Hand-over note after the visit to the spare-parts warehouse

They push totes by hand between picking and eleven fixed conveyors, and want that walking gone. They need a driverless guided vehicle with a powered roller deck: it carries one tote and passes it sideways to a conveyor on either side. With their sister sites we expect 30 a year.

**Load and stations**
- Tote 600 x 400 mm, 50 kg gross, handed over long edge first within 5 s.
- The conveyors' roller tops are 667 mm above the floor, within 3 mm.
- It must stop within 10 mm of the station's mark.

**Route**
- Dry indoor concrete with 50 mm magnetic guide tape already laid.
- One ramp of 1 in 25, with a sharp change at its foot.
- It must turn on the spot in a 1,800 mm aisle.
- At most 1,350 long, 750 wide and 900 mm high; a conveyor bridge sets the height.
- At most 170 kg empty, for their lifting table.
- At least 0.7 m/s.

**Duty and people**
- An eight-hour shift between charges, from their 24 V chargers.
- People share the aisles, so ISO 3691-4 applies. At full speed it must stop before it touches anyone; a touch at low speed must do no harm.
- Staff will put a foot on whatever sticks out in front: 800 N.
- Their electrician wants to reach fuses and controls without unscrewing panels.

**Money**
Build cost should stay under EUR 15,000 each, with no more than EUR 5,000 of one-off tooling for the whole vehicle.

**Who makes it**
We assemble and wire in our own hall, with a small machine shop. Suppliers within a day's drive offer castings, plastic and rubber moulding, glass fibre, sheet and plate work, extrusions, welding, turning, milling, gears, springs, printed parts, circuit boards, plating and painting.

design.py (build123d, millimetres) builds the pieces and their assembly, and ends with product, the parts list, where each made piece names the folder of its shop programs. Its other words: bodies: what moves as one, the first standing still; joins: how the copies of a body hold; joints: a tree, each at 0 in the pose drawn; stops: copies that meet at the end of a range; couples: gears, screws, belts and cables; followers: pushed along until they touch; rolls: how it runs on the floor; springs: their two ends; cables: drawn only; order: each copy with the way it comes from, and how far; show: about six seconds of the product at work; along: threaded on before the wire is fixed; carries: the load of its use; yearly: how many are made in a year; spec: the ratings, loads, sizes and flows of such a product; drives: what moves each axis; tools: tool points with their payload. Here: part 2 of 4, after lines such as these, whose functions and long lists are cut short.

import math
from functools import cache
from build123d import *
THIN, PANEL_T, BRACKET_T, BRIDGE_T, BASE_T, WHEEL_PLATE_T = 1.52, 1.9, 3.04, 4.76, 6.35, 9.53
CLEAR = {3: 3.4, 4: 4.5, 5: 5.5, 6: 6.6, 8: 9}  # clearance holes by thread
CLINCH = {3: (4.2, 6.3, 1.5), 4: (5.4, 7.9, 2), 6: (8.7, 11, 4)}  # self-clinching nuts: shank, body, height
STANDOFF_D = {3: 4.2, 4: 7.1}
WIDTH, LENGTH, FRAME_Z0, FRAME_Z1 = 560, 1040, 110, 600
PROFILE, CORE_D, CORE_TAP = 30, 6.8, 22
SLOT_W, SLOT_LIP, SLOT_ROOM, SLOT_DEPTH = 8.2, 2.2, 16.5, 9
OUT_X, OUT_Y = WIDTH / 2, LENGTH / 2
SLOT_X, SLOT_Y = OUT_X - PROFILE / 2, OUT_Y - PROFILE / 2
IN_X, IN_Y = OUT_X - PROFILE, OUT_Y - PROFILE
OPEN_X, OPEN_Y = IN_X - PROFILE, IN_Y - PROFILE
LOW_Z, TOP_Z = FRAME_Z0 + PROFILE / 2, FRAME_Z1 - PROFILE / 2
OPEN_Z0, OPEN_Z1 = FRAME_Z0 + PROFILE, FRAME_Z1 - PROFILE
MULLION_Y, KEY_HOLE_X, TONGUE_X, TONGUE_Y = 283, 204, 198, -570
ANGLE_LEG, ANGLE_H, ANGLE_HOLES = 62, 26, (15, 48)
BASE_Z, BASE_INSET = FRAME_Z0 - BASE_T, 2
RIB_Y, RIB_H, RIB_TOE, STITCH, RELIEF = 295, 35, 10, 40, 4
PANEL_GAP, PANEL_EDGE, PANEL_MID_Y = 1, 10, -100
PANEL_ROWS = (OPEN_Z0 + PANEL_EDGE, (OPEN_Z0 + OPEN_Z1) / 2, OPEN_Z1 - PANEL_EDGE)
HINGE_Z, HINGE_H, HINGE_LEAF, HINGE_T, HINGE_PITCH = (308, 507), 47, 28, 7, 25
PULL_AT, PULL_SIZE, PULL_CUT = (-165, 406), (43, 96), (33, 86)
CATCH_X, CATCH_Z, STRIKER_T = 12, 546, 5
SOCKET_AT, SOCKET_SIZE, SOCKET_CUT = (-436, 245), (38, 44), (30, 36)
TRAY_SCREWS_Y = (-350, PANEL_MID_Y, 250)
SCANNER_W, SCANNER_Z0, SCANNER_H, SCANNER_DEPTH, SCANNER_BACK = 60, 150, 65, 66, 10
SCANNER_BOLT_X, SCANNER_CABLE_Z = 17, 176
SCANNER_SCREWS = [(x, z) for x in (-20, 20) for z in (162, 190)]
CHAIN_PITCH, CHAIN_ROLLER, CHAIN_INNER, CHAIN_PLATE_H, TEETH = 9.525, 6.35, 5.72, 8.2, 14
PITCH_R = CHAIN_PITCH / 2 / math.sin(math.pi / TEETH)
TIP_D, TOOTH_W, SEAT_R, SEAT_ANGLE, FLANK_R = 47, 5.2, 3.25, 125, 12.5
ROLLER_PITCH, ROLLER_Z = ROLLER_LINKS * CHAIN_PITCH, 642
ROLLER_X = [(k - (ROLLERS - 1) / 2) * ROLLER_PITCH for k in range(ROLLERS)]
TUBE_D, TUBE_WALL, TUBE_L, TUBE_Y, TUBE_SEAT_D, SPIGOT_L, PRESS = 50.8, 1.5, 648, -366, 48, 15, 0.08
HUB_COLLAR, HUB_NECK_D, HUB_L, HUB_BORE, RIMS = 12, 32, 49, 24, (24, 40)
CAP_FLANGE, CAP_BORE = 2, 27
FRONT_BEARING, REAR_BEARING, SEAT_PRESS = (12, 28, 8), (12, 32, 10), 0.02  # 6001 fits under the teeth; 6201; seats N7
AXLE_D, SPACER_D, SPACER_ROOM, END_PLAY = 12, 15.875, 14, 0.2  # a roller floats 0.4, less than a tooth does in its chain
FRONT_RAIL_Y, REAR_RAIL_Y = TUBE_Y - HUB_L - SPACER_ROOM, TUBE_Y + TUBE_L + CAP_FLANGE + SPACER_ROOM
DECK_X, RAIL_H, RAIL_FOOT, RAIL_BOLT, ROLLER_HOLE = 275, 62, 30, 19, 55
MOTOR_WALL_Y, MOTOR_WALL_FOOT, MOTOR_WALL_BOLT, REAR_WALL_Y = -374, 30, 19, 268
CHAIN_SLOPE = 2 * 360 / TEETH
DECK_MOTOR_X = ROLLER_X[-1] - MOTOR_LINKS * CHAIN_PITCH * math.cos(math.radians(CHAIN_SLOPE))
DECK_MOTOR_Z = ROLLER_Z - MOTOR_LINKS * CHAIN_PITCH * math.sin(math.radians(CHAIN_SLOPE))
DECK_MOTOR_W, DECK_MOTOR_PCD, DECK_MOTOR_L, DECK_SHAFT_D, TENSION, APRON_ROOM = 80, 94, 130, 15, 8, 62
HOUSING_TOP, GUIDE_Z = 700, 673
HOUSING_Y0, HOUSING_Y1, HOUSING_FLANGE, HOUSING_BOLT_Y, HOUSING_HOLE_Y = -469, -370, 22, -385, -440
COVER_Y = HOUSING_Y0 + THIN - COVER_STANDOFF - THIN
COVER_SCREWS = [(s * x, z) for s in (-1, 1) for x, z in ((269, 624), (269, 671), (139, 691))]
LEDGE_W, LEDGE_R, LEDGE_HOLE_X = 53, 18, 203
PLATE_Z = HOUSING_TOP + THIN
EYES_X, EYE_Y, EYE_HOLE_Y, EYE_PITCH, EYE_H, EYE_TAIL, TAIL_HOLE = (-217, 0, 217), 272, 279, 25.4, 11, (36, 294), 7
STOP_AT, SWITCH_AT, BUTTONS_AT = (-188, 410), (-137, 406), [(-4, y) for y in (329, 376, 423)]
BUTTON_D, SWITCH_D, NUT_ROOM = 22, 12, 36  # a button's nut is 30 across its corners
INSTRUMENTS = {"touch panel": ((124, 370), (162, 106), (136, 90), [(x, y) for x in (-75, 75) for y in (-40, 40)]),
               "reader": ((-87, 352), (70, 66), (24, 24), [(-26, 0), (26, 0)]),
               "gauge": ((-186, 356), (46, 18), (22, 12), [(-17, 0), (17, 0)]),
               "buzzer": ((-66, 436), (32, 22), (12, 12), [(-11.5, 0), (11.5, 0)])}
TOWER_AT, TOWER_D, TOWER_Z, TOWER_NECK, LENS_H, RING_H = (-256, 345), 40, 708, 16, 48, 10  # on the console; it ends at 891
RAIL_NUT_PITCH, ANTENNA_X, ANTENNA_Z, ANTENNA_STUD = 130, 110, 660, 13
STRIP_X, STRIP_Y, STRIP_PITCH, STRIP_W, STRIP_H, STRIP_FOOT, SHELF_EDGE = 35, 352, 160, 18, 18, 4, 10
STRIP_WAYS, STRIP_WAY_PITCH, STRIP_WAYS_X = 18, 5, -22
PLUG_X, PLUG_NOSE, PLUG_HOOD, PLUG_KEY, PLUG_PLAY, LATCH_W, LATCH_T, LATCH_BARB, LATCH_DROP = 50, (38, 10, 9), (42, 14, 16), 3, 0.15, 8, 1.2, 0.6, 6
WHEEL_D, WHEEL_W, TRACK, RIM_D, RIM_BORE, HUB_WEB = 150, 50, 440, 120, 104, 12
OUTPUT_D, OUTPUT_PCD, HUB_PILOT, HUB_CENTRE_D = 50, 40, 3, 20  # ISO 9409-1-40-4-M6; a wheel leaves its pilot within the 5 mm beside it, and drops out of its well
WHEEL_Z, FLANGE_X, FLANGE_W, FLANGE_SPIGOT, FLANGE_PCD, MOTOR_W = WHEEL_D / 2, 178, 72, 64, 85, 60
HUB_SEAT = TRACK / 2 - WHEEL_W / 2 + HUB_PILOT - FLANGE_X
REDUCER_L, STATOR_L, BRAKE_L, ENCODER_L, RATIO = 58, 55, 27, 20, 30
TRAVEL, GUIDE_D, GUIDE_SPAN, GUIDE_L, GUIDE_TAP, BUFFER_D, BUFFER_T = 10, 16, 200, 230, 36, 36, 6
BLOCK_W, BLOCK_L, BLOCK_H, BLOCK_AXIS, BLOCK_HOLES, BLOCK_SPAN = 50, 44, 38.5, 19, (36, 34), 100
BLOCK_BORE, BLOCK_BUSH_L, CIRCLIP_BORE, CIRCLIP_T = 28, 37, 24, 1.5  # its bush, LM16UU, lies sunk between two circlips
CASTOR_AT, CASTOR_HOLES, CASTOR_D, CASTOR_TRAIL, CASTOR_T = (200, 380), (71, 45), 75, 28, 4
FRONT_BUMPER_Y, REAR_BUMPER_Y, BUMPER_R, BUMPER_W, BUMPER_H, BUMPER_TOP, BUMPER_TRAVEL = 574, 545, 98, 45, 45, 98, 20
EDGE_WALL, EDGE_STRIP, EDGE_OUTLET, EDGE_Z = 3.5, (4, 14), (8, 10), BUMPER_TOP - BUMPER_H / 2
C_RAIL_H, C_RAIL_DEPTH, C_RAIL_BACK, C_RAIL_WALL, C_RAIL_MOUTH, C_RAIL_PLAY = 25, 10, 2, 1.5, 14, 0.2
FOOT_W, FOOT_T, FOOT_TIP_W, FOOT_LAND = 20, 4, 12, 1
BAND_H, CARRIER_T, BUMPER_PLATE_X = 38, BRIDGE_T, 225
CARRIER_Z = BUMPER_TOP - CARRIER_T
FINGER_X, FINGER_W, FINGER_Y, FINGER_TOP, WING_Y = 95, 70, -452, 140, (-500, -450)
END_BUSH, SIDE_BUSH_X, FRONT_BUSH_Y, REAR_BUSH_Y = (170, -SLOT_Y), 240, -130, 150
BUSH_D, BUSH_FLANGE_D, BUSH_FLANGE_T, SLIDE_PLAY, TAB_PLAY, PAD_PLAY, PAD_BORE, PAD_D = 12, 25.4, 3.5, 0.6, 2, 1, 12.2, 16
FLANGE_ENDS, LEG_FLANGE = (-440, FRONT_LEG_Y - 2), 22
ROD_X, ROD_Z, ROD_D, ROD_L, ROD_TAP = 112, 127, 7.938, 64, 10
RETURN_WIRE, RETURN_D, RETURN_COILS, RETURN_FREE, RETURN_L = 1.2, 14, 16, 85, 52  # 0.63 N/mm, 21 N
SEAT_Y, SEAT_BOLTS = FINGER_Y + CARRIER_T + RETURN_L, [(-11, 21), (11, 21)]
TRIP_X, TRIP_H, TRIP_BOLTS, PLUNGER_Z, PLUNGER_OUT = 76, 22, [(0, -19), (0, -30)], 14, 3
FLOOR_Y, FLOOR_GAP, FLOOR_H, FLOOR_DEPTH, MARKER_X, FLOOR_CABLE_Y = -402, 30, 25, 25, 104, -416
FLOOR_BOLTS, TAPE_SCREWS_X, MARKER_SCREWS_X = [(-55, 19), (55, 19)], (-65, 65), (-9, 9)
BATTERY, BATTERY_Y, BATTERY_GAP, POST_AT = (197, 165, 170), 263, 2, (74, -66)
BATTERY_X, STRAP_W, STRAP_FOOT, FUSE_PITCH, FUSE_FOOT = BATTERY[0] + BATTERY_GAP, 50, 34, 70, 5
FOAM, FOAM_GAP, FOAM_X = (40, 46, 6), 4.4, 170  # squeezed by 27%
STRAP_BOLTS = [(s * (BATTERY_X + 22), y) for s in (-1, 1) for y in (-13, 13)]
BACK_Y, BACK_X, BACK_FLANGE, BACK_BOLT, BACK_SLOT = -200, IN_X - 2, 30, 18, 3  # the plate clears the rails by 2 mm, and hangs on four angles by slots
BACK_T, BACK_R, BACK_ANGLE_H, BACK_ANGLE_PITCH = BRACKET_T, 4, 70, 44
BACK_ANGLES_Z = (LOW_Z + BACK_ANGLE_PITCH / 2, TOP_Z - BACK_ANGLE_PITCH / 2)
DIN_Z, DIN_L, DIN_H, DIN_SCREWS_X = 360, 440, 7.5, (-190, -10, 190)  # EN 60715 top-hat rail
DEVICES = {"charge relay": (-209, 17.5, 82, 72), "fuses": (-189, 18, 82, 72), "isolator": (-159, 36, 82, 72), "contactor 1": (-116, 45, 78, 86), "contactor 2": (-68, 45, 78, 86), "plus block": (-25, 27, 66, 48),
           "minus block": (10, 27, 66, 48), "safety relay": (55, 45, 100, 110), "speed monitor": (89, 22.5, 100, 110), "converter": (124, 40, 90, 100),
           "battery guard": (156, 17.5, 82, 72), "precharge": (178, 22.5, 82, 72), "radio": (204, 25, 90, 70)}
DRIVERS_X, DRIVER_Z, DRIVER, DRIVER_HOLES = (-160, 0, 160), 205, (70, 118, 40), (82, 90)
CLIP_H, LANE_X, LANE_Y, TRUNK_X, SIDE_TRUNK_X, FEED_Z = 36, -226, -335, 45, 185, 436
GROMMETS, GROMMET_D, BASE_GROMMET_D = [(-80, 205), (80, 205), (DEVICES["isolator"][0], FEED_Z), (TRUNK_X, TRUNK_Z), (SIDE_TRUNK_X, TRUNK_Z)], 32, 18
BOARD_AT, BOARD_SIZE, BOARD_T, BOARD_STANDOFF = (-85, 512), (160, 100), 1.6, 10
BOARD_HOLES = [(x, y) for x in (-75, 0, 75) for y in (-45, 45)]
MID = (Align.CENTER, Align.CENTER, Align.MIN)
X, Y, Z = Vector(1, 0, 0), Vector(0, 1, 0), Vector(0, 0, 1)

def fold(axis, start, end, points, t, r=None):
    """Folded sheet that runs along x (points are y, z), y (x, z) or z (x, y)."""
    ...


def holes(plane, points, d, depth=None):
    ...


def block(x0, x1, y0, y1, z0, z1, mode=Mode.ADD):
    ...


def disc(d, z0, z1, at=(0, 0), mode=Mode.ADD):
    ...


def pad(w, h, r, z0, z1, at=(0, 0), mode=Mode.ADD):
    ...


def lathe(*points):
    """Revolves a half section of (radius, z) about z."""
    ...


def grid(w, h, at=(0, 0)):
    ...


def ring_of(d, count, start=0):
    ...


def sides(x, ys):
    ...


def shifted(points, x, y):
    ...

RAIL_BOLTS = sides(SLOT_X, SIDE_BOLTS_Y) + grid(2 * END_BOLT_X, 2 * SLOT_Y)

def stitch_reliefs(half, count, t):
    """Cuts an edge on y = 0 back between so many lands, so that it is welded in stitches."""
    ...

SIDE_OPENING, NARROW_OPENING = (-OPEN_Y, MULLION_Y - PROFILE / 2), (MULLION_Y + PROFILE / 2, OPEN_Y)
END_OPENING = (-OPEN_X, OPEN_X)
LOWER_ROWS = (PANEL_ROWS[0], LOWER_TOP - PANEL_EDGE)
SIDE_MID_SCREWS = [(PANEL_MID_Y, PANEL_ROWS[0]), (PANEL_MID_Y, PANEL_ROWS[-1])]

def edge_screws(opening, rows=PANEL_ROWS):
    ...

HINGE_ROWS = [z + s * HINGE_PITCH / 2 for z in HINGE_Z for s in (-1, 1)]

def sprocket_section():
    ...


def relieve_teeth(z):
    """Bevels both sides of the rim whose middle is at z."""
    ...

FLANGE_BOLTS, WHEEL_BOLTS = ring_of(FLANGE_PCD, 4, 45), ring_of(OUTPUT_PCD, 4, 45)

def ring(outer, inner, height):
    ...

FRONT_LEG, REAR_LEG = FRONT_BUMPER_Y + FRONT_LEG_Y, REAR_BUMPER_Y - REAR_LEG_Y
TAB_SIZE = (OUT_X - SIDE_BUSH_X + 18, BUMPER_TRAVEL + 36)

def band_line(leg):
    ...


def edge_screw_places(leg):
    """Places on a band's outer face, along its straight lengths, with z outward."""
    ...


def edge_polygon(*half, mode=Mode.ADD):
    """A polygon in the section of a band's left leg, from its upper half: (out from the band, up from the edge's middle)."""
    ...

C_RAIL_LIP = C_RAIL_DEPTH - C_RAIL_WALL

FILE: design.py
C_RAIL_SECTION = [(0, C_RAIL_H / 2), (C_RAIL_DEPTH, C_RAIL_H / 2), (C_RAIL_DEPTH, C_RAIL_MOUTH / 2), (C_RAIL_LIP, C_RAIL_MOUTH / 2),
                  (C_RAIL_LIP, C_RAIL_H / 2 - C_RAIL_WALL), (C_RAIL_BACK, C_RAIL_H / 2 - C_RAIL_WALL)]


def edge_rail(leg):
    with BuildPart() as part:
        with BuildLine() as path:
            FilletPolyline(*band_line(leg), radius=BUMPER_R)
        with BuildSketch(Plane.XZ.offset(-leg)):
            edge_polygon(*C_RAIL_SECTION)
        sweep(path=path.line)
        with Locations(*[Pos(0, 0, -CARRIER_T) * place for place in edge_screw_places(leg)]):
            Hole(CLEAR[4] / 2, 4)
        holes(Plane.XZ, [(0, -BUMPER_H / 2)], EDGE_OUTLET[0] + 2, 4)
    return part.part


def make_front_edge_rail():
    return edge_rail(FRONT_LEG)


def make_rear_edge_rail():
    return edge_rail(REAR_LEG)


def slide_slots(points, play=SLIDE_PLAY, rotation=90):
    """The plate's slots guide and stop a bumper; those of its tabs only carry it, and leave room for welding."""
    with BuildSketch() as slots, Locations(*points):
        SlotCenterToCenter(BUMPER_TRAVEL - SLIDE_PLAY, PAD_D + play, rotation=rotation)
    extrude(slots.sketch, amount=CARRIER_T, mode=Mode.SUBTRACT)


def bumper_plate(reach):
    """Lies on a band that stands so far from the vehicle's middle. Its wings pass a foot's moment to the band's legs, and leave the corners open."""
    finger, slot = reach + FINGER_Y + CARRIER_T, reach + END_BUSH[1] - BUMPER_TRAVEL / 2
    depth, near, far = slot + TAB_SIZE[1] / 2, reach + WING_Y[0], reach + WING_Y[1]
    half = [(BUMPER_PLATE_X, 0), (BUMPER_PLATE_X, near), (OUT_X, near), (OUT_X, far), (BUMPER_PLATE_X - 20, far), (FINGER_X + FINGER_W / 2 + 15, depth)]
    with BuildSketch() as plan:
        Polygon(*half, *[(-x, y) for x, y in half[::-1]], align=None)
        fillet([plan.vertices().sort_by_distance((s * half[k][0], half[k][1], 0))[0] for k in (1, 4, 5) for s in (-1, 1)], 8)
        RectangleRounded(WIDTH, WIDTH, BUMPER_R, align=(Align.CENTER, Align.MIN), mode=Mode.INTERSECT)
    extrude(plan.sketch, amount=CARRIER_T)
    for x in (-FINGER_X, FINGER_X):  # fingers for springs and switches
        fold("x", x - FINGER_W / 2, x + FINGER_W / 2, [(depth, 0), (finger, 0), (finger, FINGER_TOP - CARRIER_Z)], CARRIER_T)
    stitch_reliefs(BUMPER_PLATE_X - 8, 5, CARRIER_T)
    holes(Plane.XZ, sides(ROD_X, [ROD_Z - CARRIER_Z]), 10)
    slide_slots(sides(END_BUSH[0], [slot]))


def make_bumper_plate():
    with BuildPart() as part:
        bumper_plate(FRONT_BUMPER_Y)
    return part.part


def make_rear_bumper_plate():
    with BuildPart() as part:
        bumper_plate(REAR_BUMPER_Y)
    return part.part


def make_front_tab():
    """Runs along a long leg of the front band and makes an angle of it"""
    half = (FLANGE_ENDS[1] - FLANGE_ENDS[0]) / 2
    slot = FRONT_BUSH_Y - BUMPER_TRAVEL / 2 - sum(FLANGE_ENDS) / 2
    with BuildPart() as part:
        with BuildSketch() as plan:
            Rectangle(2 * half, LEG_FLANGE, align=(Align.CENTER, Align.MIN))
            with Locations((slot, 0)):
                Rectangle(*TAB_SIZE[::-1], align=(Align.CENTER, Align.MIN))
            fillet(plan.vertices().filter_by_position(Axis.Y, 1, 100), 5)
        extrude(amount=CARRIER_T)
        stitch_reliefs(half, 6, CARRIER_T)
        slide_slots([(slot, OUT_X - SIDE_BUSH_X)], TAB_PLAY, 0)
    return part.part


def make_rear_tab():
    with BuildPart() as part:
        pad(*TAB_SIZE, 3, 0, CARRIER_T, (OUT_X - SIDE_BUSH_X - TAB_SIZE[0] / 2, 0))
        slide_slots([(0, 0)], TAB_PLAY)
    return part.part


BUSH_L = BASE_Z - CARRIER_Z + BUSH_FLANGE_T


def make_slide_bush():
    bore, r, flange = CLEAR[6] / 2, BUSH_D / 2, BUSH_FLANGE_D / 2
    with BuildPart() as part:
        lathe((bore, 0), (flange, 0), (flange, BUSH_FLANGE_T), (r, BUSH_FLANGE_T), (r, BUSH_L - 0.5), (r - 0.5, BUSH_L), (bore, BUSH_L))
    return part.part


PAD_T = BASE_Z - BUMPER_TOP - PAD_PLAY
PAD_L = PAD_T + CARRIER_T - PAD_PLAY / 2


def make_slide_pad():
    """A flanged roller that turns on its bush: the slot rolls on it, and its flange keeps the carrier off the base plate."""
    bore, r, flange = PAD_BORE / 2, PAD_D / 2, BUSH_FLANGE_D / 2
    with BuildPart() as part:
        lathe((bore, 0), (flange, 0), (flange, PAD_T), (r, PAD_T), (r, PAD_L - 0.5), (r - 0.5, PAD_L), (bore, PAD_L))
    return part.part


def make_spring_seat():
    with BuildPart() as part:
        fold("x", -20, 20, [(0, ROD_Z - FRAME_Z0 + 12), (0, 0), (31, 0)], BRACKET_T)
        holes(Plane.XY, SEAT_BOLTS, CLEAR[5], 4)
        holes(Plane.XZ, [(0, ROD_Z - FRAME_Z0)], CLEAR[4], 4)
    return part.part


def make_spring_rod():
    with BuildPart() as part:
        disc(ROD_D, 0, ROD_L)
        chamfer(part.edges().sort_by(Axis.Z)[-1], 1)
        holes(Plane.XY, [(0, 0)], 4, ROD_TAP)
    return part.part


def make_bumper_spring():
    return ring(RETURN_D, RETURN_D - 2 * RETURN_WIRE, RETURN_L)


# ---------------------------------------------------------------- sensors' brackets, battery holder and electrics
FLOOR_Z = FLOOR_GAP + FLOOR_H / 2
FLOOR_SCREWS_X = [*TAPE_SCREWS_X, *(MARKER_X + x for x in MARKER_SCREWS_X)]


def make_sensor_bracket():
    with BuildPart() as part:
        fold("x", -85, MARKER_X + 18, [(30, 0), (0, 0), (0, FLOOR_GAP + 2 - BASE_Z)], PANEL_T)
        holes(Plane.XY, FLOOR_BOLTS, CLEAR[5], 3)
        holes(Plane.XZ, [(x, FLOOR_Z - BASE_Z) for x in FLOOR_SCREWS_X], CLEAR[4], 3)
    return part.part


def make_battery_tray():
    x, y = BATTERY_X + STRAP_FOOT, BATTERY[1] / 2 + 2 * THIN
    with BuildPart() as part:
        fold("x", -x, x, [(-y, 28), (-y, 0), (y, 0), (y, 28)], THIN)
        holes(Plane.XY, STRAP_BOLTS, CLEAR[6])
    return part.part


def make_battery_strap():
    x, top = BATTERY_X + BRACKET_T / 2, BATTERY[2] + FOAM_GAP
    with BuildPart() as part:
        fold("y", -STRAP_W / 2, STRAP_W / 2, [(-BATTERY_X - STRAP_FOOT, 0), (-x, 0), (-x, top), (x, top), (x, 0), (BATTERY_X + STRAP_FOOT, 0)], BRACKET_T)
        holes(Plane.XY, STRAP_BOLTS, CLEAR[6])
        holes(Plane.XY, sides(FUSE_PITCH / 2, [0]), CLINCH[4][0])
    return part.part


DRIVER_SCREWS = [p for x in DRIVERS_X for p in grid(*DRIVER_HOLES, (x, DRIVER_Z))]
DIN_SCREWS = [(x, DIN_Z) for x in DIN_SCREWS_X]
BOARD_POSTS = shifted(BOARD_HOLES, *BOARD_AT)
BACK_SCREWS = sides(IN_X - BACK_BOLT, (LOW_Z + BACK_ANGLE_PITCH, TOP_Z - BACK_ANGLE_PITCH))


def make_plate_angle():
    rows = (-BACK_ANGLE_PITCH / 2, BACK_ANGLE_PITCH / 2)
    with BuildPart() as part:
        fold("z", -BACK_ANGLE_H / 2, BACK_ANGLE_H / 2, [(-BACK_FLANGE, 0), (0, 0), (0, BACK_FLANGE)], BRACKET_T)
        holes(Plane.XZ, [(-BACK_BOLT, z) for z in rows], 5, 5)
        holes(Plane.YZ, [(BACK_BOLT, z) for z in rows], CLEAR[6], 5)
    return part.part


def make_electrical_plate():
    flat, clear = BACK_X - BACK_T - BACK_R - 1, BACK_ANGLE_H / 2 + 4
    with BuildPart() as part:
        block(-flat, flat, 0, BACK_T, FRAME_Z0 + 3, FRAME_Z1 - 4)
        fillet(part.edges().filter_by(Axis.Y), 6)
        fold("z", BACK_ANGLES_Z[0] + clear, BACK_ANGLES_Z[1] - clear, [(-BACK_X, BACK_FLANGE), (-BACK_X, 0), (BACK_X, 0), (BACK_X, BACK_FLANGE)], BACK_T, BACK_R)
        with BuildSketch(Plane.XZ), Locations(*BACK_SCREWS):
            SlotCenterToCenter(BACK_SLOT, CLEAR[5])
        extrude(amount=-BACK_T, mode=Mode.SUBTRACT)
        holes(Plane.XZ, GROMMETS, GROMMET_D)
        holes(Plane.XZ, BOARD_POSTS, STANDOFF_D[3])
        holes(Plane.XZ, DRIVER_SCREWS + DIN_SCREWS, CLINCH[4][0])
    return part.part


def make_controller_board():
    with BuildPart() as part:
        block(-BOARD_SIZE[0] / 2, BOARD_SIZE[0] / 2, -BOARD_SIZE[1] / 2, BOARD_SIZE[1] / 2, 0, BOARD_T)
        holes(Plane.XY, BOARD_HOLES, 3.2)
    return part.part


# ---------------------------------------------------------------- bought: fasteners
HEADS = {"ISO7380": {3: (5.7, 1.65, 2), 4: (7.6, 2.2, 2.5), 5: (9.5, 2.75, 3), 6: (10.5, 3.3, 4), 8: (14, 4.4, 5)},
         "ISO4762": {4: (7, 4, 3), 5: (8.5, 5, 4), 6: (10, 6, 5), 8: (13, 8, 6)}, "ISO10642": {6: (13.44, 3.72, 4)}, "ISO4026": {5: (5, 4, 2.5)}}


@cache
def screw(name):
    kind, size = name.split(" M")
    d, length = map(int, size.split("x"))
    head, high, key = HEADS[kind][d]
    top = high if kind in ("ISO7380", "ISO4762") else 0
    tip = [(0, -length), (d / 2 - 0.4, -length), (d / 2, 0.4 - length)]
    with BuildPart() as part:
        if kind == "ISO7380":
            with BuildSketch(Plane.XZ):
                with BuildLine():
                    Polyline((0.65 * key, high), (0, high), *tip, (d / 2, 0), (head / 2, 0), (head / 2, 0.15 * high))
                    RadiusArc((head / 2, 0.15 * high), (0.65 * key, high), -0.55 * head)
                make_face()
            revolve(axis=Axis.Z)
        elif kind == "ISO4762":
            lathe(*tip, (d / 2, 0), (head / 2, 0), (head / 2, 0.9 * high), (head / 2 - 0.1 * high, high), (0, high))
        elif kind == "ISO10642":
            lathe(*tip, (d / 2, -high), (head / 2, 0), (0, 0))
        else:
            lathe(*tip, (d / 2, 0), (0, 0))
        with BuildSketch(Plane.XY.offset(top)):
            RegularPolygon(key / 2, 6, major_radius=False)
        extrude(amount=-0.6 * high, mode=Mode.SUBTRACT)
    return part.part


def make_clinch_nut(d):
    shank, body, high = CLINCH[d]
    with BuildPart() as part:
        lathe((d / 2, -0.9), (shank / 2, -0.9), (shank / 2, 0), (body / 2, 0), (body / 2, high), (d / 2, high))
    return part.part


def make_castor_nut():
    with BuildPart() as part:
        with BuildSketch():
            RegularPolygon(6.5, 6, major_radius=False)
        extrude(amount=9.2)
        with BuildSketch(Plane.XZ):
            Polygon((4, 0), (6.5, 0), (7.5, 0.8), (7.5, 6), (6.5, 6.8), (6.1, 6.8), (6.1, 8.3), (5.2, 9.2), (4, 9.2), align=None)
        revolve(axis=Axis.Z, mode=Mode.INTERSECT)
    return part.part


def slot_foot(length, depth):
    """What lies in a T-slot: z = 0 is the profile's face, x runs along the slot."""
    block(-length / 2, length / 2, -3.9, 3.9, -depth, -0.6)
    block(-length / 2, length / 2, -7.5, 7.5, -4.6, -SLOT_LIP)


def make_slot_nut():
    with BuildPart() as part:
        slot_foot(16, 8)
        Hole(3)
    return part.part


BLOCK_FACE = PROFILE / 2 - PANEL_T


def make_panel_block():
    with BuildPart() as part:
        block(-9, 9, -11, BLOCK_FACE, 0, 18)
        block(-4, 4, -3.9, 3.9, -1, 0)
        slot_foot(8, 4.6)
        holes(Plane.XZ.offset(-BLOCK_FACE), [(0, PANEL_EDGE)], 5, 12)
    return part.part


def make_key(width, length):
    with BuildPart() as part:
        with BuildSketch(Plane.YZ):
            SlotOverall(length, width, rotation=90)
        extrude(amount=width)
    return part.part


def make_bearing_ring(size, outer):
    bore, d, width = size
    split = bore + 0.32 * (d - bore)
    return ring(d, split + 0.2, width) if outer else ring(split, bore, width)


def make_grommet(d, t, wall=2.5):
    bore, lip, rim = d / 2 - wall, d / 2 + 0.4 * wall, d / 2 + 1.2 * wall
    with BuildPart() as part:
        lathe((bore, -t - 2), (lip, -t - 2), (lip, -t), (d / 2, -t), (d / 2, 0), (rim, 0), (rim, wall), (bore, wall))
    return part.part


# ---------------------------------------------------------------- bought: drives and wheels
STATOR_Z, BRAKE_Z, ENCODER_Z = -REDUCER_L - STATOR_L, -REDUCER_L - STATOR_L - BRAKE_L, -REDUCER_L - STATOR_L - BRAKE_L - ENCODER_L


def make_reducer_case():
    with BuildPart() as part:
        pad(FLANGE_W, FLANGE_W, 5, -14, 0)
        disc(FLANGE_SPIGOT, 10 - REDUCER_L, -14)
        pad(MOTOR_W, MOTOR_W, 5, -REDUCER_L, 10 - REDUCER_L)
        disc(FLANGE_SPIGOT - 0.02, 0, 12)
        for d, z0, z1 in ((OUTPUT_D + 0.1, -6, 12), (OUTPUT_D + 6.2, -36.1, -5.9), (12.1, -REDUCER_L, -36)):
            disc(d, z0, z1, mode=Mode.SUBTRACT)
        holes(Plane.XY, FLANGE_BOLTS, 5, 12)
    return part.part


def make_reducer_output():
    r = OUTPUT_D / 2 - 0.01
    with BuildPart() as part:
        lathe((0, -36), (r + 3, -36), (r + 3, -6), (r, -6), (r, HUB_SEAT - 0.3), (r - 0.3, HUB_SEAT), (12.5, HUB_SEAT), (12.5, HUB_SEAT - 6), (0, HUB_SEAT - 6))
        holes(Plane.XY.offset(HUB_SEAT), WHEEL_BOLTS, 6, 11)
    return part.part


def make_motor_stator():
    with BuildPart() as part:
        pad(MOTOR_W, MOTOR_W, 9, STATOR_Z, -REDUCER_L)
        block(-9, 9, MOTOR_W / 2, MOTOR_W / 2 + 10, STATOR_Z + 6, STATOR_Z + 28)  # plug
        disc(33, STATOR_Z + 7.9, -REDUCER_L - 7.9, mode=Mode.SUBTRACT)
        Hole(6.05)
    return part.part


def make_motor_rotor():
    with BuildPart() as part:
        disc(12, ENCODER_Z + 6, -36.5)
        disc(32, STATOR_Z + 8, -REDUCER_L - 8)
    return part.part


def make_motor_brake():
    with BuildPart() as part:
        disc(56, BRAKE_Z, STATOR_Z)
        block(-4, 4, 26, 40, BRAKE_Z + 10, BRAKE_Z + 13)  # hand release
        Hole(6.1)
    return part.part


def make_motor_encoder():
    with BuildPart() as part:
        disc(48, ENCODER_Z, BRAKE_Z)
        chamfer(part.edges().sort_by(Axis.Z)[0], 2)
        block(-7, 7, 20, 32, ENCODER_Z + 4, BRAKE_Z - 3)  # plug
        disc(12.2, ENCODER_Z + 5, BRAKE_Z, mode=Mode.SUBTRACT)
    return part.part


def make_tyre():
    with BuildPart() as part:
        disc(WHEEL_D, 0, WHEEL_W)
        fillet(part.edges().filter_by(GeomType.CIRCLE), 4)
        Hole(RIM_D / 2)
    return part.part


def make_linear_block():
    """The shaft runs along z; the mounting face looks along +x."""
    with BuildPart() as part:
        block(BLOCK_AXIS - BLOCK_H, BLOCK_AXIS, -BLOCK_W / 2, BLOCK_W / 2, -BLOCK_L / 2, BLOCK_L / 2)
        chamfer(part.edges().filter_by(Axis.Z).group_by(Axis.X)[0], 7)
        Hole(GUIDE_D / 2 + 0.02)
        for s in (-1, 1):
            disc(BLOCK_BORE, *sorted((s * (BLOCK_BUSH_L / 2 + CIRCLIP_T), s * BLOCK_L / 2)), mode=Mode.SUBTRACT)
            disc(CIRCLIP_BORE, *sorted((s * BLOCK_BUSH_L / 2, s * BLOCK_L / 2)), mode=Mode.SUBTRACT)
        holes(Plane.YZ.offset(BLOCK_AXIS), grid(*BLOCK_HOLES), 5, 12)
    return part.part


CASTOR_AXLE_Z = CASTOR_D / 2 - BASE_Z


def make_castor_plate():
    with BuildPart() as part:
        pad(92, 64, 8, -CASTOR_T, 0)
        disc(48, -11, -CASTOR_T)
        disc(30.2, -7.1, -2.9, mode=Mode.SUBTRACT)
        disc(20.1, -11, -7, mode=Mode.SUBTRACT)
        holes(Plane.XY, grid(*CASTOR_HOLES), CLEAR[8])
    return part.part


def make_castor_fork():
    with BuildPart() as part:
        lathe((0, -3), (15, -3), (15, -7), (10, -7), (10, -11.05), (26, -11.05), (26, -21), (0, -21))
        for x in (-19, 16):
            with BuildSketch(Plane.YZ.offset(x)) as cheek:
                Polygon((-16, -15), (-16, -26), (CASTOR_TRAIL - 6, CASTOR_AXLE_Z - 11), (CASTOR_TRAIL + 12, CASTOR_AXLE_Z - 11), (CASTOR_TRAIL + 12, -45), (17, -15), align=None)
                fillet(cheek.vertices().group_by(Axis.Y)[0], 8)
            extrude(amount=3, dir=X)
        with Locations(Plane.YZ), Locations((CASTOR_TRAIL, CASTOR_AXLE_Z)):
            Cylinder(5, 44)
    return part.part


def make_castor_wheel():
    with BuildPart() as part:
        Cylinder(CASTOR_D / 2, 28)
        fillet(part.edges().filter_by(GeomType.CIRCLE), 5)
        Cylinder(12, 31.8)
        Hole(5.05)
    return part.part


SPROCKET_SEAT = MOTOR_WALL_Y - (TUBE_Y - RIMS[0])
DECK_KEY_AT = Pos(DECK_SHAFT_D / 2 - 3, 0, SPROCKET_SEAT + 6)

def make_deck_motor_case():
    with BuildPart() as part:
        pad(DECK_MOTOR_W, DECK_MOTOR_W, 6, -46, 0)
        pad(DECK_MOTOR_W - 2, DECK_MOTOR_W - 2, 14, -100, -46)
        disc(66, -DECK_MOTOR_L, -100)  # brake
        disc(34, 0, 4)
        disc(DECK_SHAFT_D + 0.1, -12, 4, mode=Mode.SUBTRACT)
        disc(40.2, -24.1, -11.9, mode=Mode.SUBTRACT)
        holes(Plane.XY, ring_of(DECK_MOTOR_PCD, 4, 45), 6, 12)
    return part.part


def make_deck_motor_shaft():
    with BuildPart() as part:
        disc(40, -24, -12)
        disc(DECK_SHAFT_D, -12, SPROCKET_SEAT + 17)
        add(DECK_KEY_AT * make_key(5, 16), mode=Mode.SUBTRACT)
    return part.part


def make_motor_sprocket():
    with BuildPart() as part:
        extrude(sprocket_section(), amount=TOOTH_W / 2, both=True)
        relieve_teeth(0)
        disc(HUB_NECK_D - 1, 0, 16)
        Hole(DECK_SHAFT_D / 2)
        block(0, DECK_SHAFT_D / 2 + 2.3, -2.5, 2.5, -5, 20, Mode.SUBTRACT)
        holes(Plane.YZ.offset(HUB_NECK_D / 2), [(0, 10)], 5, 9)
    return part.part


def make_chain(links):
    """A closed loop from a sprocket at the origin to one so many links along x; plates as strips"""
    span, wrap = links * CHAIN_PITCH, ring_of(2 * PITCH_R, TEETH, 90)
    pins = wrap[:TEETH // 2 + 1] + [(span - x, y) for x, y in wrap[:TEETH // 2 + 1]] + [(k * CHAIN_PITCH, s * PITCH_R) for k in range(1, links) for s in (-1, 1)]
    with BuildPart() as part:
        for s in (-1, 1):
            with BuildSketch(Plane.XY.offset(s * CHAIN_INNER / 2)), Locations((span / 2, 0)):
                SlotCenterToCenter(span, 2 * PITCH_R + CHAIN_PLATE_H)
                SlotCenterToCenter(span, 2 * PITCH_R - CHAIN_PLATE_H, mode=Mode.SUBTRACT)
            extrude(amount=s * 2.5)
        with Locations(*pins):
            Cylinder(CHAIN_ROLLER / 2, CHAIN_INNER)
    return part.part


EDGE_STRIP_AT = (EDGE_WALL + EDGE_STRIP[0] / 2 - OUT_X - BUMPER_W, -BUMPER_H / 2)


def make_bumper_rubber(leg):
    """A safety edge: a hollow profile with a chamber behind its nose, a barbed foot between two skirts, and the outlet of its lead in the middle."""
    room, neck, tip = C_RAIL_H / 2 + C_RAIL_PLAY, C_RAIL_MOUTH / 2 - C_RAIL_PLAY, C_RAIL_LIP - FOOT_T
    with BuildPart() as part:
        with BuildLine() as path:
            FilletPolyline(*band_line(leg), radius=BUMPER_R)
        with BuildSketch(Plane.XZ.offset(-leg)) as section:
            with Locations((-OUT_X - BUMPER_W / 2, -BUMPER_H / 2)):
                Rectangle(BUMPER_W, BUMPER_H)
            fillet(section.vertices().group_by(Axis.X)[0], 20)
            offset(amount=-EDGE_WALL, mode=Mode.SUBTRACT)
            with Locations(EDGE_STRIP_AT):
                Rectangle(EDGE_STRIP[0] + 3, EDGE_STRIP[1] + 4)
                Rectangle(*EDGE_STRIP, mode=Mode.SUBTRACT)
            edge_polygon((0, room + EDGE_WALL), (C_RAIL_DEPTH + EDGE_WALL, room + EDGE_WALL))
            edge_polygon((0, room), (C_RAIL_DEPTH, room), mode=Mode.SUBTRACT)
            edge_polygon((tip, FOOT_TIP_W / 2), (C_RAIL_LIP - FOOT_LAND, FOOT_W / 2), (C_RAIL_LIP, FOOT_W / 2), (C_RAIL_LIP, neck), (C_RAIL_DEPTH, neck))
        sweep(path=path.line)
        with BuildSketch(Plane.XZ.offset(tip)), Locations((0, -BUMPER_H / 2)):
            Circle(EDGE_OUTLET[0] / 2)
        extrude(amount=tip + EDGE_OUTLET[1], dir=Y)
    return part.part


def make_contact_strip(leg):
    """Two conductive bands that a push anywhere on the edge closes; an 8.2 kohm resistor at their end shows that they are whole."""
    with BuildPart() as part:
        with BuildLine() as path:
            FilletPolyline(*band_line(leg), radius=BUMPER_R)
        with BuildSketch(Plane.XZ.offset(-leg)), Locations(EDGE_STRIP_AT):
            Rectangle(*EDGE_STRIP)
        sweep(path=path.line)
    return part.part


# ---------------------------------------------------------------- bought: door fittings
def make_hinge_leaf(side):
    """side 1: the frame's leaf with the outer knuckles and the pin; side -1: the door's leaf."""
    with BuildPart() as part:
        with BuildSketch(Plane.XZ) as plate:
            with Locations((side * HINGE_LEAF / 2, 0)):
                Rectangle(HINGE_LEAF, HINGE_H)
            fillet(plate.vertices().group_by(Axis.X)[-1 if side > 0 else 0], 4)
        extrude(amount=HINGE_T, dir=Y)
        disc(2 * HINGE_T - 0.4, -HINGE_H / 2, HINGE_H / 2)
        for z0, z1 in [(-9, 9)] if side > 0 else [(-HINGE_H / 2, -8.9), (8.9, HINGE_H / 2)]:
            disc(2 * HINGE_T + 0.4, z0, z1, mode=Mode.SUBTRACT)
        disc(5 if side > 0 else 5.1, -HINGE_H / 2, HINGE_H / 2 + 0.6, mode=Mode.ADD if side > 0 else Mode.SUBTRACT)
        with Locations(Plane.XZ), Locations(*[(side * PROFILE / 2, s * HINGE_PITCH / 2) for s in (-1, 1)]):
            CounterSinkHole(CLEAR[6] / 2, HEADS["ISO10642"][6][0] / 2, counter_sink_angle=90)
    return part.part


def snap_in(face, cut, r, lip, depth):
    """A flange on z = 0, a body through the panel's cut-out, and a barb on each long side."""
    pad(*face, r + 2, 0, lip)
    pad(cut[0] - 0.3, cut[1] - 0.3, r, -depth, 0)
    for s in (-1, 1):
        with BuildSketch(Plane.XZ) as barb:
            Polygon((s * (cut[0] / 2 - 0.5), -PANEL_T), (s * (cut[0] / 2 + 0.4), -PANEL_T), (s * (cut[0] / 2 - 0.5), -PANEL_T - 6), align=None)
        extrude(barb.sketch, amount=cut[1] / 5, both=True)


def make_door_pull():
    with BuildPart() as part:
        snap_in(PULL_SIZE, PULL_CUT, 3, 3, 18)
        fillet(part.edges().group_by(Axis.Z)[-1], 1.5)
        pad(PULL_CUT[0] - 3.5, PULL_CUT[1] - 3.5, 2, -16.4, 0, mode=Mode.SUBTRACT)
        pad(PULL_CUT[0] - 10, PULL_CUT[1] - 6, 3, 0, 3, (3, 0), Mode.SUBTRACT)
    return part.part


def make_charging_socket():
    with BuildPart() as part:
        snap_in(SOCKET_SIZE, SOCKET_CUT, 1, 2.5, 26)
        pad(SOCKET_CUT[0] - 3.5, SOCKET_CUT[1] - 3.5, 3, -14, 2.5, mode=Mode.SUBTRACT)
        for at in ((-6, -5), (6, -5), (0, 7)):  # plus, minus and pilot lie sunk in sleeves
            disc(8, -14, -1, at)
            disc(3.5, -12, -1, at, Mode.SUBTRACT)
    return part.part


def make_door_catch():
    with BuildPart() as part:
        block(-24, 24, 0, 4, CATCH_Z - TOP_Z - 9, 10)
        block(-20, 20, PANEL_T + STRIKER_T - PROFILE, 0, CATCH_Z - TOP_Z - 9, CATCH_Z - TOP_Z + 9)
        holes(Plane.XZ, sides(14, [0]), CLEAR[6])
    return part.part


def make_striker():
    with BuildPart() as part:
        pad(36, 16, 2, 0, STRIKER_T)
        Hole(1.5)
    return part.part


# ---------------------------------------------------------------- bought: scanner, console and tower light
def scanner_plan(width, y0):
    """A D seen from above: the back at y = -y0, the nose toward -y."""
    centre = SCANNER_W / 2 - SCANNER_DEPTH
    with BuildSketch() as plan:
        with Locations((0, centre)):
            Circle(width / 2)
            Rectangle(width, -centre, align=(Align.CENTER, Align.MIN))
        with Locations((0, -y0)):
            Rectangle(2 * width, width, align=(Align.CENTER, Align.MIN), mode=Mode.SUBTRACT)
    return plan.sketch


def make_scanner_chassis():
    with BuildPart() as part:
        block(-SCANNER_W / 2, SCANNER_W / 2, -SCANNER_BACK, 0, 0, SCANNER_H)
        fillet(part.edges().filter_by(Axis.Y).group_by(Axis.Z)[-1], 3)
        extrude(scanner_plan(SCANNER_W - 2, SCANNER_BACK), amount=3)
        holes(Plane.XZ, shifted(SCANNER_SCREWS, 0, -SCANNER_Z0), 4, 8)
    return part.part


def make_scanner_hood():
    with BuildPart() as part:
        extrude(Pos(0, 0, 3) * scanner_plan(SCANNER_W - 3, SCANNER_BACK), amount=SCANNER_H - 4)
        fillet(part.edges().group_by(Axis.Z)[-1].filter_by(lambda e: e.center().Y < -SCANNER_BACK - 1), 2.5)
        for s in (-1, 1):  # sunk panels in its flanks
            block(*sorted((s * (SCANNER_W / 2 - 2.5), s * SCANNER_W)), -SCANNER_BACK - 22, -SCANNER_BACK - 5, 9, 23, Mode.SUBTRACT)
    return part.part


def make_scanner_band():
    with BuildPart() as part:
        extrude(scanner_plan(SCANNER_W + 1, SCANNER_BACK + 2), amount=9)
        extrude(Pos(0, 0, 4) * scanner_plan(SCANNER_W + 2, SCANNER_BACK), amount=1, mode=Mode.SUBTRACT)  # a groove runs round it
        extrude(scanner_plan(SCANNER_W - 0.5, SCANNER_BACK + 2), amount=9)
        extrude(scanner_plan(SCANNER_W - 3, SCANNER_BACK), amount=9, mode=Mode.SUBTRACT)
    return part.part


def make_scanner_lid():
    with BuildPart() as part:
        extrude(scanner_plan(SCANNER_W - 9, SCANNER_BACK + 2), amount=0.8)
    return part.part


def instrument(name, high, below, r=3):
    _, face, cut, screws = INSTRUMENTS[name]
    pad(*face, r, 0, high)
    pad(cut[0] - 1, cut[1] - 1, 2, -below, 0)
    holes(Plane.XY, screws, 3, 4.2)


def make_touch_panel():
    with BuildPart() as part:
        instrument("touch panel", 8, 34)
        chamfer(part.edges().group_by(Axis.Z)[-1], 1)
        block(-51, 51, -32, 42, 6.5, 8, Mode.SUBTRACT)
    return part.part


def make_touch_glass():
    with BuildPart() as part:
        block(-51, 51, -32, 42, 6.5, 7.8)
    return part.part


def make_card_reader():
    with BuildPart() as part:
        instrument("reader", 14, 12, 4)
        with Locations(Plane.XZ), Locations((0, 14 - 130)):  # crowned lid
            Cylinder(130, 80, mode=Mode.INTERSECT)
    return part.part


def make_battery_gauge():
    with BuildPart() as part:
        instrument("gauge", 5.5, 22, 1.5)
        block(-14, 14, -4, 4, 5, 5.5, Mode.SUBTRACT)
    return part.part


def make_buzzer():
    with BuildPart() as part:
        instrument("buzzer", 4.8, 18)
        disc(7, 1, 5, mode=Mode.SUBTRACT)
    return part.part


GUARD_FLOOR, BUTTON_BELOW = 2, 36


def make_stop_guard():
    with BuildPart() as part:
        lathe((BUTTON_D / 2 + 0.15, 0), (35, 0), (36, 32), (35, 34), (33, 34), (31, GUARD_FLOOR), (BUTTON_D / 2 + 0.15, GUARD_FLOOR))
        with BuildSketch(Plane.XZ), Locations((0, 44)):  # room for a palm
            SlotOverall(64, 40, rotation=90)
        extrude(amount=40, both=True, mode=Mode.SUBTRACT)
    return part.part


def make_stop_body():
    with BuildPart() as part:
        disc(BUTTON_D, -BUTTON_BELOW, 0)
        disc(29, 0, 16)
    return part.part


def make_stop_mushroom():
    with BuildPart() as part:
        lathe((0, 16), (14.5, 16), (15.5, 24), (17.5, 25), (17.5, 29), (0, 29))
        fillet(part.edges().sort_by(Axis.Z)[-1], 2.5)
    return part.part


def make_button_body():
    with BuildPart() as part:
        lathe((0, -BUTTON_BELOW), (BUTTON_D / 2, -BUTTON_BELOW), (BUTTON_D / 2, 0), (15, 0), (15, 6), (13, 8), (9, 8), (9, 4), (0, 4))
    return part.part


def make_button_lens():
    with BuildPart() as part:
        disc(18, 4, 8.6)
        fillet(part.edges().sort_by(Axis.Z)[-1], 0.5)
    return part.part


def make_mode_switch():
    with BuildPart() as part:
        lathe((0, -24), (SWITCH_D / 2, -24), (SWITCH_D / 2, 0), (7.5, 0), (7.5, 3), (5, 3), (5, 9), (0, 9))
    return part.part


def make_switch_knob():
    with BuildPart() as part:
        disc(9, 9, 20)
        fillet(part.edges().sort_by(Axis.Z)[-1], 2)
    return part.part


def make_panel_nut(d):
    with BuildPart() as part:
        with BuildSketch():
            RegularPolygon(d / 2 + 2, 6, major_radius=False)
            Circle(d / 2, mode=Mode.SUBTRACT)
        extrude(amount=4)
    return part.part


def make_load_sensor():
    with BuildPart() as part:
        pad(33, 20, 1.5, 0, EYE_H)
        block(-15, 15, -10, -9, 1, EYE_H - 1, Mode.SUBTRACT)
        holes(Plane.XY, sides(EYE_PITCH / 2, [EYE_HOLE_Y - EYE_Y]), 3.2)
    return part.part


def make_sensor_window():
    with BuildPart() as part:
        block(-15, 15, -10.6, -9, 1, EYE_H - 1)
    return part.part


LENS_BORE, CAP_SEAT = TOWER_D - 5, 6
TOWER_ROD_L = 3 * (LENS_H + RING_H) + CAP_SEAT + 10


def make_tower_base():
    """Its neck passes through the console's top, and takes a nut below."""
    with BuildPart() as part:
        disc(BUTTON_D, -TOWER_NECK, 0)
        disc(TOWER_D, 0, TOWER_Z - HOUSING_TOP)
        holes(Plane.XY.offset(TOWER_Z - HOUSING_TOP), [(0, 0)], 4, 14)
    return part.part


def make_tower_ring():
    """The foot of one tier, with the stem that carries its LEDs."""
    with BuildPart() as part:
        lathe((2.1, 0), (TOWER_D / 2, 0), (TOWER_D / 2, RING_H), (LENS_BORE / 2, RING_H), (LENS_BORE / 2, RING_H + 3), (9, RING_H + 3), (9, LENS_H), (2.1, LENS_H))
    return part.part


def make_tower_cap():
    with BuildPart() as part:
        disc(TOWER_D, 0, 9)
        fillet(part.edges().sort_by(Axis.Z)[-1], 2.5)
        with Locations((0, 0, 9)):
            CounterBoreHole(2.1, 4, 9 - CAP_SEAT)
    return part.part


def make_tower_rod():
    with BuildPart() as part:
        disc(4, -TOWER_ROD_L, 0)
        disc(7.5, 0, 2.5)
    return part.part


# ---------------------------------------------------------------- bought: power and control
def make_battery():
    with BuildPart() as part:
        pad(*BATTERY[:2], 5, 0, BATTERY[2])
        for s in (-1, 1):
            disc(16, BATTERY[2], BATTERY[2] + 6, (s * POST_AT[0], POST_AT[1]))
    return part.part


def make_battery_pad():
    with BuildPart() as part:
        pad(*FOAM[:2], 2, 0, FOAM[2])
    return part.part


def make_pole_cap():
    with BuildPart() as part:
        grip = 8 - PRESS / 2  # the rubber is stretched over the pole
        lathe((grip, 0), (11, 0), (11, 12), (4, 12), (4, 8), (grip, 8))
    return part.part


def make_antenna():
    with BuildPart() as part:
        disc(46, 0, 14)
        fillet(part.edges().sort_by(Axis.Z)[-1], 4)
        disc(SWITCH_D, -ANTENNA_STUD, 0)
    return part.part


def make_cable_clip():
    """An adhesive foot, a stem, and a hoop about x that is drawn shut."""
    with BuildPart() as part:
        pad(28, 28, 3, 0, 2.5)
        block(-3, 3, -4, 4, 2.5, CLIP_H - 11)
        with BuildSketch(Plane.YZ), Locations((0, CLIP_H)):
            Circle(13)
            Circle(11, mode=Mode.SUBTRACT)
        extrude(amount=3, both=True)
    return part.part


def make_fuse_holder():
    with BuildPart() as part:
        pad(FUSE_PITCH + 14, 24, 4, 0, FUSE_FOOT)
        pad(52, 24, 3, FUSE_FOOT, 26)
        holes(Plane.XY, sides(FUSE_PITCH / 2, [0]), CLEAR[4])
    return part.part


def make_din_rail():
    with BuildPart() as part:
        fold("x", -DIN_L / 2, DIN_L / 2, [(-17.5, DIN_H - 1), (-13.5, DIN_H - 1), (-13.5, 0), (13.5, 0), (13.5, DIN_H - 1), (17.5, DIN_H - 1)], 1, 0.5)
        holes(Plane.XY, [(x, 0) for x in DIN_SCREWS_X], CLEAR[4])
    return part.part


def make_device(name):
    """A rail device: terminal shoulders above and below, a raised front, two clips behind."""
    _, w, h, depth = DEVICES[name]
    with BuildPart() as part:
        block(-w / 2, w / 2, -h / 2, h / 2, DIN_H, depth - 12)
        block(-w / 2, w / 2, 16 - h / 2, h / 2 - 16, depth - 12, depth)
        for s in (-1, 1):
            block(-w / 2, w / 2, *sorted((s * 17.5, s * 19)), 3, DIN_H)
            block(-w / 2, w / 2, *sorted((s * 17, s * 17.5)), 5, DIN_H - 1)
        holes(Plane.XY.offset(depth - 12), grid(w / 2, h - 16), 5.5, 4)
        if name == "isolator":
            block(-12, 12, 2, 10, depth, depth + 12)
    return part.part


def make_driver():
    w, h, depth = DRIVER
    with BuildPart() as part:
        pad(DRIVER_HOLES[0] + 12, h, 3, 0, 3)
        block(-w / 2, w / 2, -h / 2, h / 2, 3, depth - 6)
        with Locations((0, 0, depth - 6)), GridLocations(8, 0, 9, 1):
            Box(2, h - 20, 6, align=MID)
        holes(Plane.XY, grid(*DRIVER_HOLES), CLEAR[4])
    return part.part


def plug_nose(play, top, mode=Mode.ADD):
    """One corner is cut off, so that the plug fits one way only."""
    with BuildSketch(Plane.XY.offset(top)) as nose, Locations((PLUG_X, 0)):
        Rectangle(PLUG_NOSE[0] + 2 * play, PLUG_NOSE[1] + 2 * play)
        chamfer(nose.vertices().group_by(Axis.X)[0].sort_by(Axis.Y)[0], PLUG_KEY)
    extrude(nose.sketch, amount=-PLUG_NOSE[2] - play, mode=mode)


def make_terminal_strip():
    """Screw terminals for the vehicle's cables, and the socket of the console's plug with its catch."""
    half, side, catch = STRIP_PITCH / 2, STRIP_W / 2, STRIP_H - LATCH_DROP
    with BuildPart() as part:
        block(-half - 6, half + 6, -side, side, 0, STRIP_FOOT)
        block(7 - half, half - 7, -side, side, STRIP_FOOT, STRIP_H)
        holes(Plane.XY, sides(half, [0]), CLEAR[4])
        holes(Plane.XY.offset(STRIP_H), [(STRIP_WAYS_X + STRIP_WAY_PITCH * (k - (STRIP_WAYS - 1) / 2), y) for k in range(STRIP_WAYS) for y in (-4, 4)], 3.4, 3)
        plug_nose(PLUG_PLAY, STRIP_H, Mode.SUBTRACT)
        with BuildSketch(Plane.YZ.offset(PLUG_X)):
            Polygon((side, catch), (side + LATCH_BARB, catch), (side, catch + 3), align=None)
        extrude(amount=LATCH_W / 2, both=True)
    return part.part


def make_console_plug():
    """Drawn in its socket; the harness leaves the hood's end, and the latch hooks under the socket's catch."""
    side, catch, top = STRIP_W / 2, STRIP_H - LATCH_DROP, STRIP_H + PLUG_HOOD[2]
    arm = side + LATCH_BARB + PLUG_PLAY
    with BuildPart() as part:
        pad(*PLUG_HOOD[:2], 2, STRIP_H, top, (PLUG_X, 0))
        plug_nose(0, STRIP_H)
        with BuildSketch(Plane.YZ.offset(PLUG_X)):
            Polygon((0, top), (0, top - 2), (arm, top - 2), (arm, catch), (side, catch), (arm, catch - 3), (arm + LATCH_T, catch - 3), (arm + LATCH_T, top), align=None)
        extrude(amount=LATCH_W / 2, both=True)
    return part.part


def make_floor_sensor(width, screws_x):
    with BuildPart() as part:
        pad(width, FLOOR_DEPTH, 2, -FLOOR_H / 2, FLOOR_H / 2, (0, -FLOOR_DEPTH / 2))
        holes(Plane.XZ, [(x, 0) for x in screws_x], 4, 9)
    return part.part


def make_trip_switch():
    """The origin is under the plunger's tip, which the bumper's finger holds in."""
    with BuildPart() as part:
        pad(20, 30, 2, 0, TRIP_H, (0, -21))
        with Locations(Plane.XZ):
            disc(7.1, 5, 9, (0, PLUNGER_Z), Mode.SUBTRACT)
            disc(9.1, 8, 11 + PLUNGER_OUT, (0, PLUNGER_Z), Mode.SUBTRACT)
        holes(Plane.XY, TRIP_BOLTS, CLEAR[4])
    return part.part


def make_switch_plunger():
    with BuildPart() as part:
        disc(7, 0, 8 + PLUNGER_OUT)
        fillet(part.edges().sort_by(Axis.Z)[0], 1.5)
        disc(9, 8 + PLUNGER_OUT, 10 + PLUNGER_OUT)
    return part.part


# ---------------------------------------------------------------- places
def aim(at, way, along=None):
    return Plane(at, x_dir=along, z_dir=way).location


def twice(*places):
    """The places, and the same again half a turn round the vehicle's middle."""
    return [turn * place for turn in (Location(), Rot(0, 0, 180)) for place in places]


def upright(points, z, way=Z):
    return [aim((x, y, z), way, X) for x, y in points]


def on(place, points, z=0):
    return [place * Pos(x, y, z) for x, y in points]


def axis_of(place):
    return Plane(place).z_dir


CORNERS = [Pos(sx * IN_X, sy * IN_Y) * Rot(0, 0, 90 * k) for k, (sx, sy) in enumerate(((1, -1), (1, 1), (-1, 1), (-1, -1)))]
FRONT, BACK = aim((0, -OUT_Y, 0), -Y, X), aim((0, BACK_Y, 0), -Y, X)
DRIVE = aim((FLANGE_X, 0, WHEEL_Z), X, Y)
DECK_MOTOR = aim((DECK_MOTOR_X, MOTOR_WALL_Y, DECK_MOTOR_Z), -Y, X)
DECK_SHAFT = DECK_MOTOR * Rot(0, 0, 90)
HUBS = [aim((x, TUBE_Y, ROLLER_Z), -Y, Z) for x in ROLLER_X]
CAPS = [aim((x, TUBE_Y + TUBE_L, ROLLER_Z), Y, Z) for x in ROLLER_X]
HINGE_AXIS = (OPEN_X, -OUT_Y - HINGE_T)
SCANNER = Pos(0, -OUT_Y - BRACKET_T, SCANNER_Z0)
STRIP_AT = (STRIP_X, STRIP_Y, FRAME_Z1 + 2 * BRACKET_T)
STOP = Pos(*STOP_AT, PLATE_Z + GUARD_FLOOR)
TOWER = [Pos(*TOWER_AT, TOWER_Z + k * (LENS_H + RING_H)) for k in range(4)]
FRONT_CARRIER, REAR_CARRIER = Pos(0, -FRONT_BUMPER_Y, CARRIER_Z), Pos(0, REAR_BUMPER_Y, CARRIER_Z) * Rot(0, 0, 180)

# Panel screws: the point on the outer face, the face's normal, and the way from the profile that carries the block
PANEL_POINTS = [(Vector(s * OUT_X, u, z), s * X, Y if u < sum(opening) / 2 else -Y) for s in (-1, 1) for opening in (SIDE_OPENING, NARROW_OPENING) for u, z in edge_screws(opening)]
PANEL_POINTS += [(Vector(s * OUT_X, u, z), s * X, Z if z < PANEL_ROWS[1] else -Z) for s in (-1, 1) for u, z in SIDE_MID_SCREWS]
PANEL_POINTS += [(Vector(u, -OUT_Y, z), -Y, X if u < 0 else -X) for u, z in edge_screws(END_OPENING, LOWER_ROWS)]
TRAY_POINTS = [(Vector(x, y, FRAME_Z1), Z, X if x < 0 else -X) for x, y in sides(IN_X - PANEL_EDGE, TRAY_SCREWS_Y)]

# Screws into slot nuts: thickness under the head, and the nuts (z out of the profile's face, x along the slot)
IN_SLOTS = {
    "Base screw": (BASE_T, [aim((x, y, FRAME_Z0), -Z, Y if abs(x) == SLOT_X else X) for x, y in RAIL_BOLTS]),
    "Angle screw": (BRACKET_T, [corner * nut for corner in CORNERS for u in ANGLE_HOLES for post in [u < PROFILE]
                                for nut in (aim((-u, 0, TOP_Z), Y, Z if post else X), aim((0, u, TOP_Z), -X, Z if post else Y))]),
    "Electrical plate screw": (BRACKET_T, [aim((s * IN_X, BACK_Y + BACK_T + BACK_BOLT, z), -s * X, Y) for s in (-1, 1) for z in (LOW_Z, TOP_Z)]),
    "Roller rail screw": (BRACKET_T, [aim((x, y, FRAME_Z1), Z, Y) for y in (FRONT_RAIL_Y - RAIL_BOLT, REAR_RAIL_Y + RAIL_BOLT) for x in (-SLOT_X, SLOT_X)]),
    "Motor wall screw": (BRACKET_T, [aim((x, MOTOR_WALL_Y - MOTOR_WALL_BOLT, FRAME_Z1), Z, Y) for x in (-SLOT_X, SLOT_X)]),
    "Ledge screw": (THIN, upright([(0, -SLOT_Y)], FRAME_Z1)),
    "Console screw": (2 * THIN, upright([(x, SLOT_Y) for x in (-LEDGE_HOLE_X, 0, LEDGE_HOLE_X)], FRAME_Z1)),
    "Housing screw": (THIN, [aim((s * OUT_X, y, TOP_Z), s * X, Y) for s, y in ((-1, HOUSING_BOLT_Y), (1, HOUSING_BOLT_Y), (1, HOUSING_HOLE_Y))]),
    "Scanner plate screw": (BRACKET_T, on(FRONT, sides(SCANNER_BOLT_X, [LOW_Z]))),
    "Post hinge screw": (HINGE_T, twice(*[aim((OPEN_X + PROFILE / 2, -OUT_Y, z), -Y, Z) for z in HINGE_ROWS])),
    "Catch screw": (4, twice(*[aim((CATCH_X + s * 14, -IN_Y, TOP_Z), Y, X) for s in (-1, 1)])),
}

AT = {
    "Base plate": [Pos(0, 0, BASE_Z)], "Cross rib": twice(aim((0, RIB_Y, BASE_Z), Y, X)), "Keel": [aim((-BASE_T / 2, 0, BASE_Z), X, -Y)],
    "Corner post": [Pos(0, 0, FRAME_Z0) * corner for corner in CORNERS],
    "End rail": [aim((0, y, z), X, Y) for z in (LOW_Z, TOP_Z) for y in (-SLOT_Y, SLOT_Y)],
    "Side rail": [aim((x, 0, z), Y, -X) for z in (LOW_Z, TOP_Z) for x in (-SLOT_X, SLOT_X)],
    "Mullion": upright(sides(SLOT_X, [MULLION_Y]), OPEN_Z0),
    "Corner angle": [Pos(0, 0, TOP_Z) * corner for corner in CORNERS],
    "Slot nut": [nut for _, nuts in IN_SLOTS.values() for nut in nuts],
    "Panel block": [aim(p - n * PROFILE / 2 - w * PANEL_EDGE, w, n.cross(w)) for p, n, w in PANEL_POINTS + TRAY_POINTS],
    "Left panel": [aim((PANEL_T - OUT_X, 0, 0), X, Y)], "Right panel": [aim((OUT_X, 0, 0), X, Y)],
    "Narrow panel": [aim((x, 0, 0), X, Y) for x in (PANEL_T - OUT_X, OUT_X)],
    "Lower panel": [FRONT], "Deck tray": [Pos(0, 0, FRAME_Z1)],
    "Charging socket": [aim((-OUT_X, *SOCKET_AT), -X, -Y)],
    "Door": [Pos(0, -OUT_Y, 0)], "Rear door": [Pos(0, OUT_Y, 0) * Rot(0, 0, 180)], "Door pull": twice(*on(FRONT, [PULL_AT])),
    "Post leaf": twice(*[Pos(*HINGE_AXIS, z) for z in HINGE_Z]), "Door leaf": twice(*[Pos(*HINGE_AXIS, z) for z in HINGE_Z]),
    "Door nut": twice(*[aim((OPEN_X - PROFILE / 2, PANEL_T - OUT_Y, z), Y) for z in HINGE_ROWS]),
    "Door catch": twice(Pos(CATCH_X, -IN_Y, TOP_Z)), "Striker": twice(aim((CATCH_X, PANEL_T - OUT_Y, CATCH_Z), Y, X)),
    "Scanner guard": [Pos(0, 0, FRAME_Z0)],
    "Scanner plate": [FRONT], "Scanner chassis": [SCANNER], "Scanner hood": [SCANNER], "Scanner band": [SCANNER * Pos(0, 0, 28)], "Scanner lid": [SCANNER * Pos(0, 0, SCANNER_H - 1)],
    "Roller tube": [aim((x, TUBE_Y, ROLLER_Z), Y, Z) for x in ROLLER_X], "Sprocket hub": HUBS, "Roller cap": CAPS,
    "Roller axle": [aim((x, FRONT_RAIL_Y, ROLLER_Z), Y, Z) for x in ROLLER_X],
    "Axle spacer": [hub * Pos(0, 0, HUB_L + END_PLAY) for hub in HUBS] + [cap * Pos(0, 0, CAP_FLANGE) for cap in CAPS],
    **{f"Front bearing {side} ring": [hub * Pos(0, 0, HUB_L - FRONT_BEARING[2]) for hub in HUBS] for side in ("inner", "outer")},
    **{f"Rear bearing {side} ring": [cap * Pos(0, 0, CAP_FLANGE - REAR_BEARING[2]) for cap in CAPS] for side in ("inner", "outer")},
    "Roller rail": [Pos(0, FRONT_RAIL_Y, FRAME_Z1) * Rot(0, 0, 180), Pos(0, REAR_RAIL_Y, FRAME_Z1)],
    "Motor wall": [Pos(0, MOTOR_WALL_Y, FRAME_Z1)], "Rear wall": [Pos(0, REAR_WALL_Y, FRAME_Z1)],
    "Chain guard": [aim((0, FRONT_RAIL_Y, FRAME_Z1), -Y, X)],
    "Roller chain": [aim((x, TUBE_Y - RIMS[1 - k % 2], ROLLER_Z), -Y, X) for k, x in enumerate(ROLLER_X[:-1])],
    "Motor chain": [DECK_MOTOR * Pos(0, 0, SPROCKET_SEAT) * Rot(0, 0, CHAIN_SLOPE)],
    "Deck motor": [DECK_MOTOR], "Deck motor shaft": [DECK_SHAFT], "Sprocket key": [DECK_SHAFT * DECK_KEY_AT], "Motor sprocket": [DECK_SHAFT * Pos(0, 0, SPROCKET_SEAT)],
    "Ledge": twice(Pos(0, -OUT_Y, FRAME_Z1)), "Front housing": [Pos(0, HOUSING_Y0, FRAME_Z1)], "Front cover": [Pos(0, COVER_Y, FRAME_Z1)],
    "Cover standoff": [aim((x, HOUSING_Y0 + THIN, z), -Y) for x, z in COVER_SCREWS],
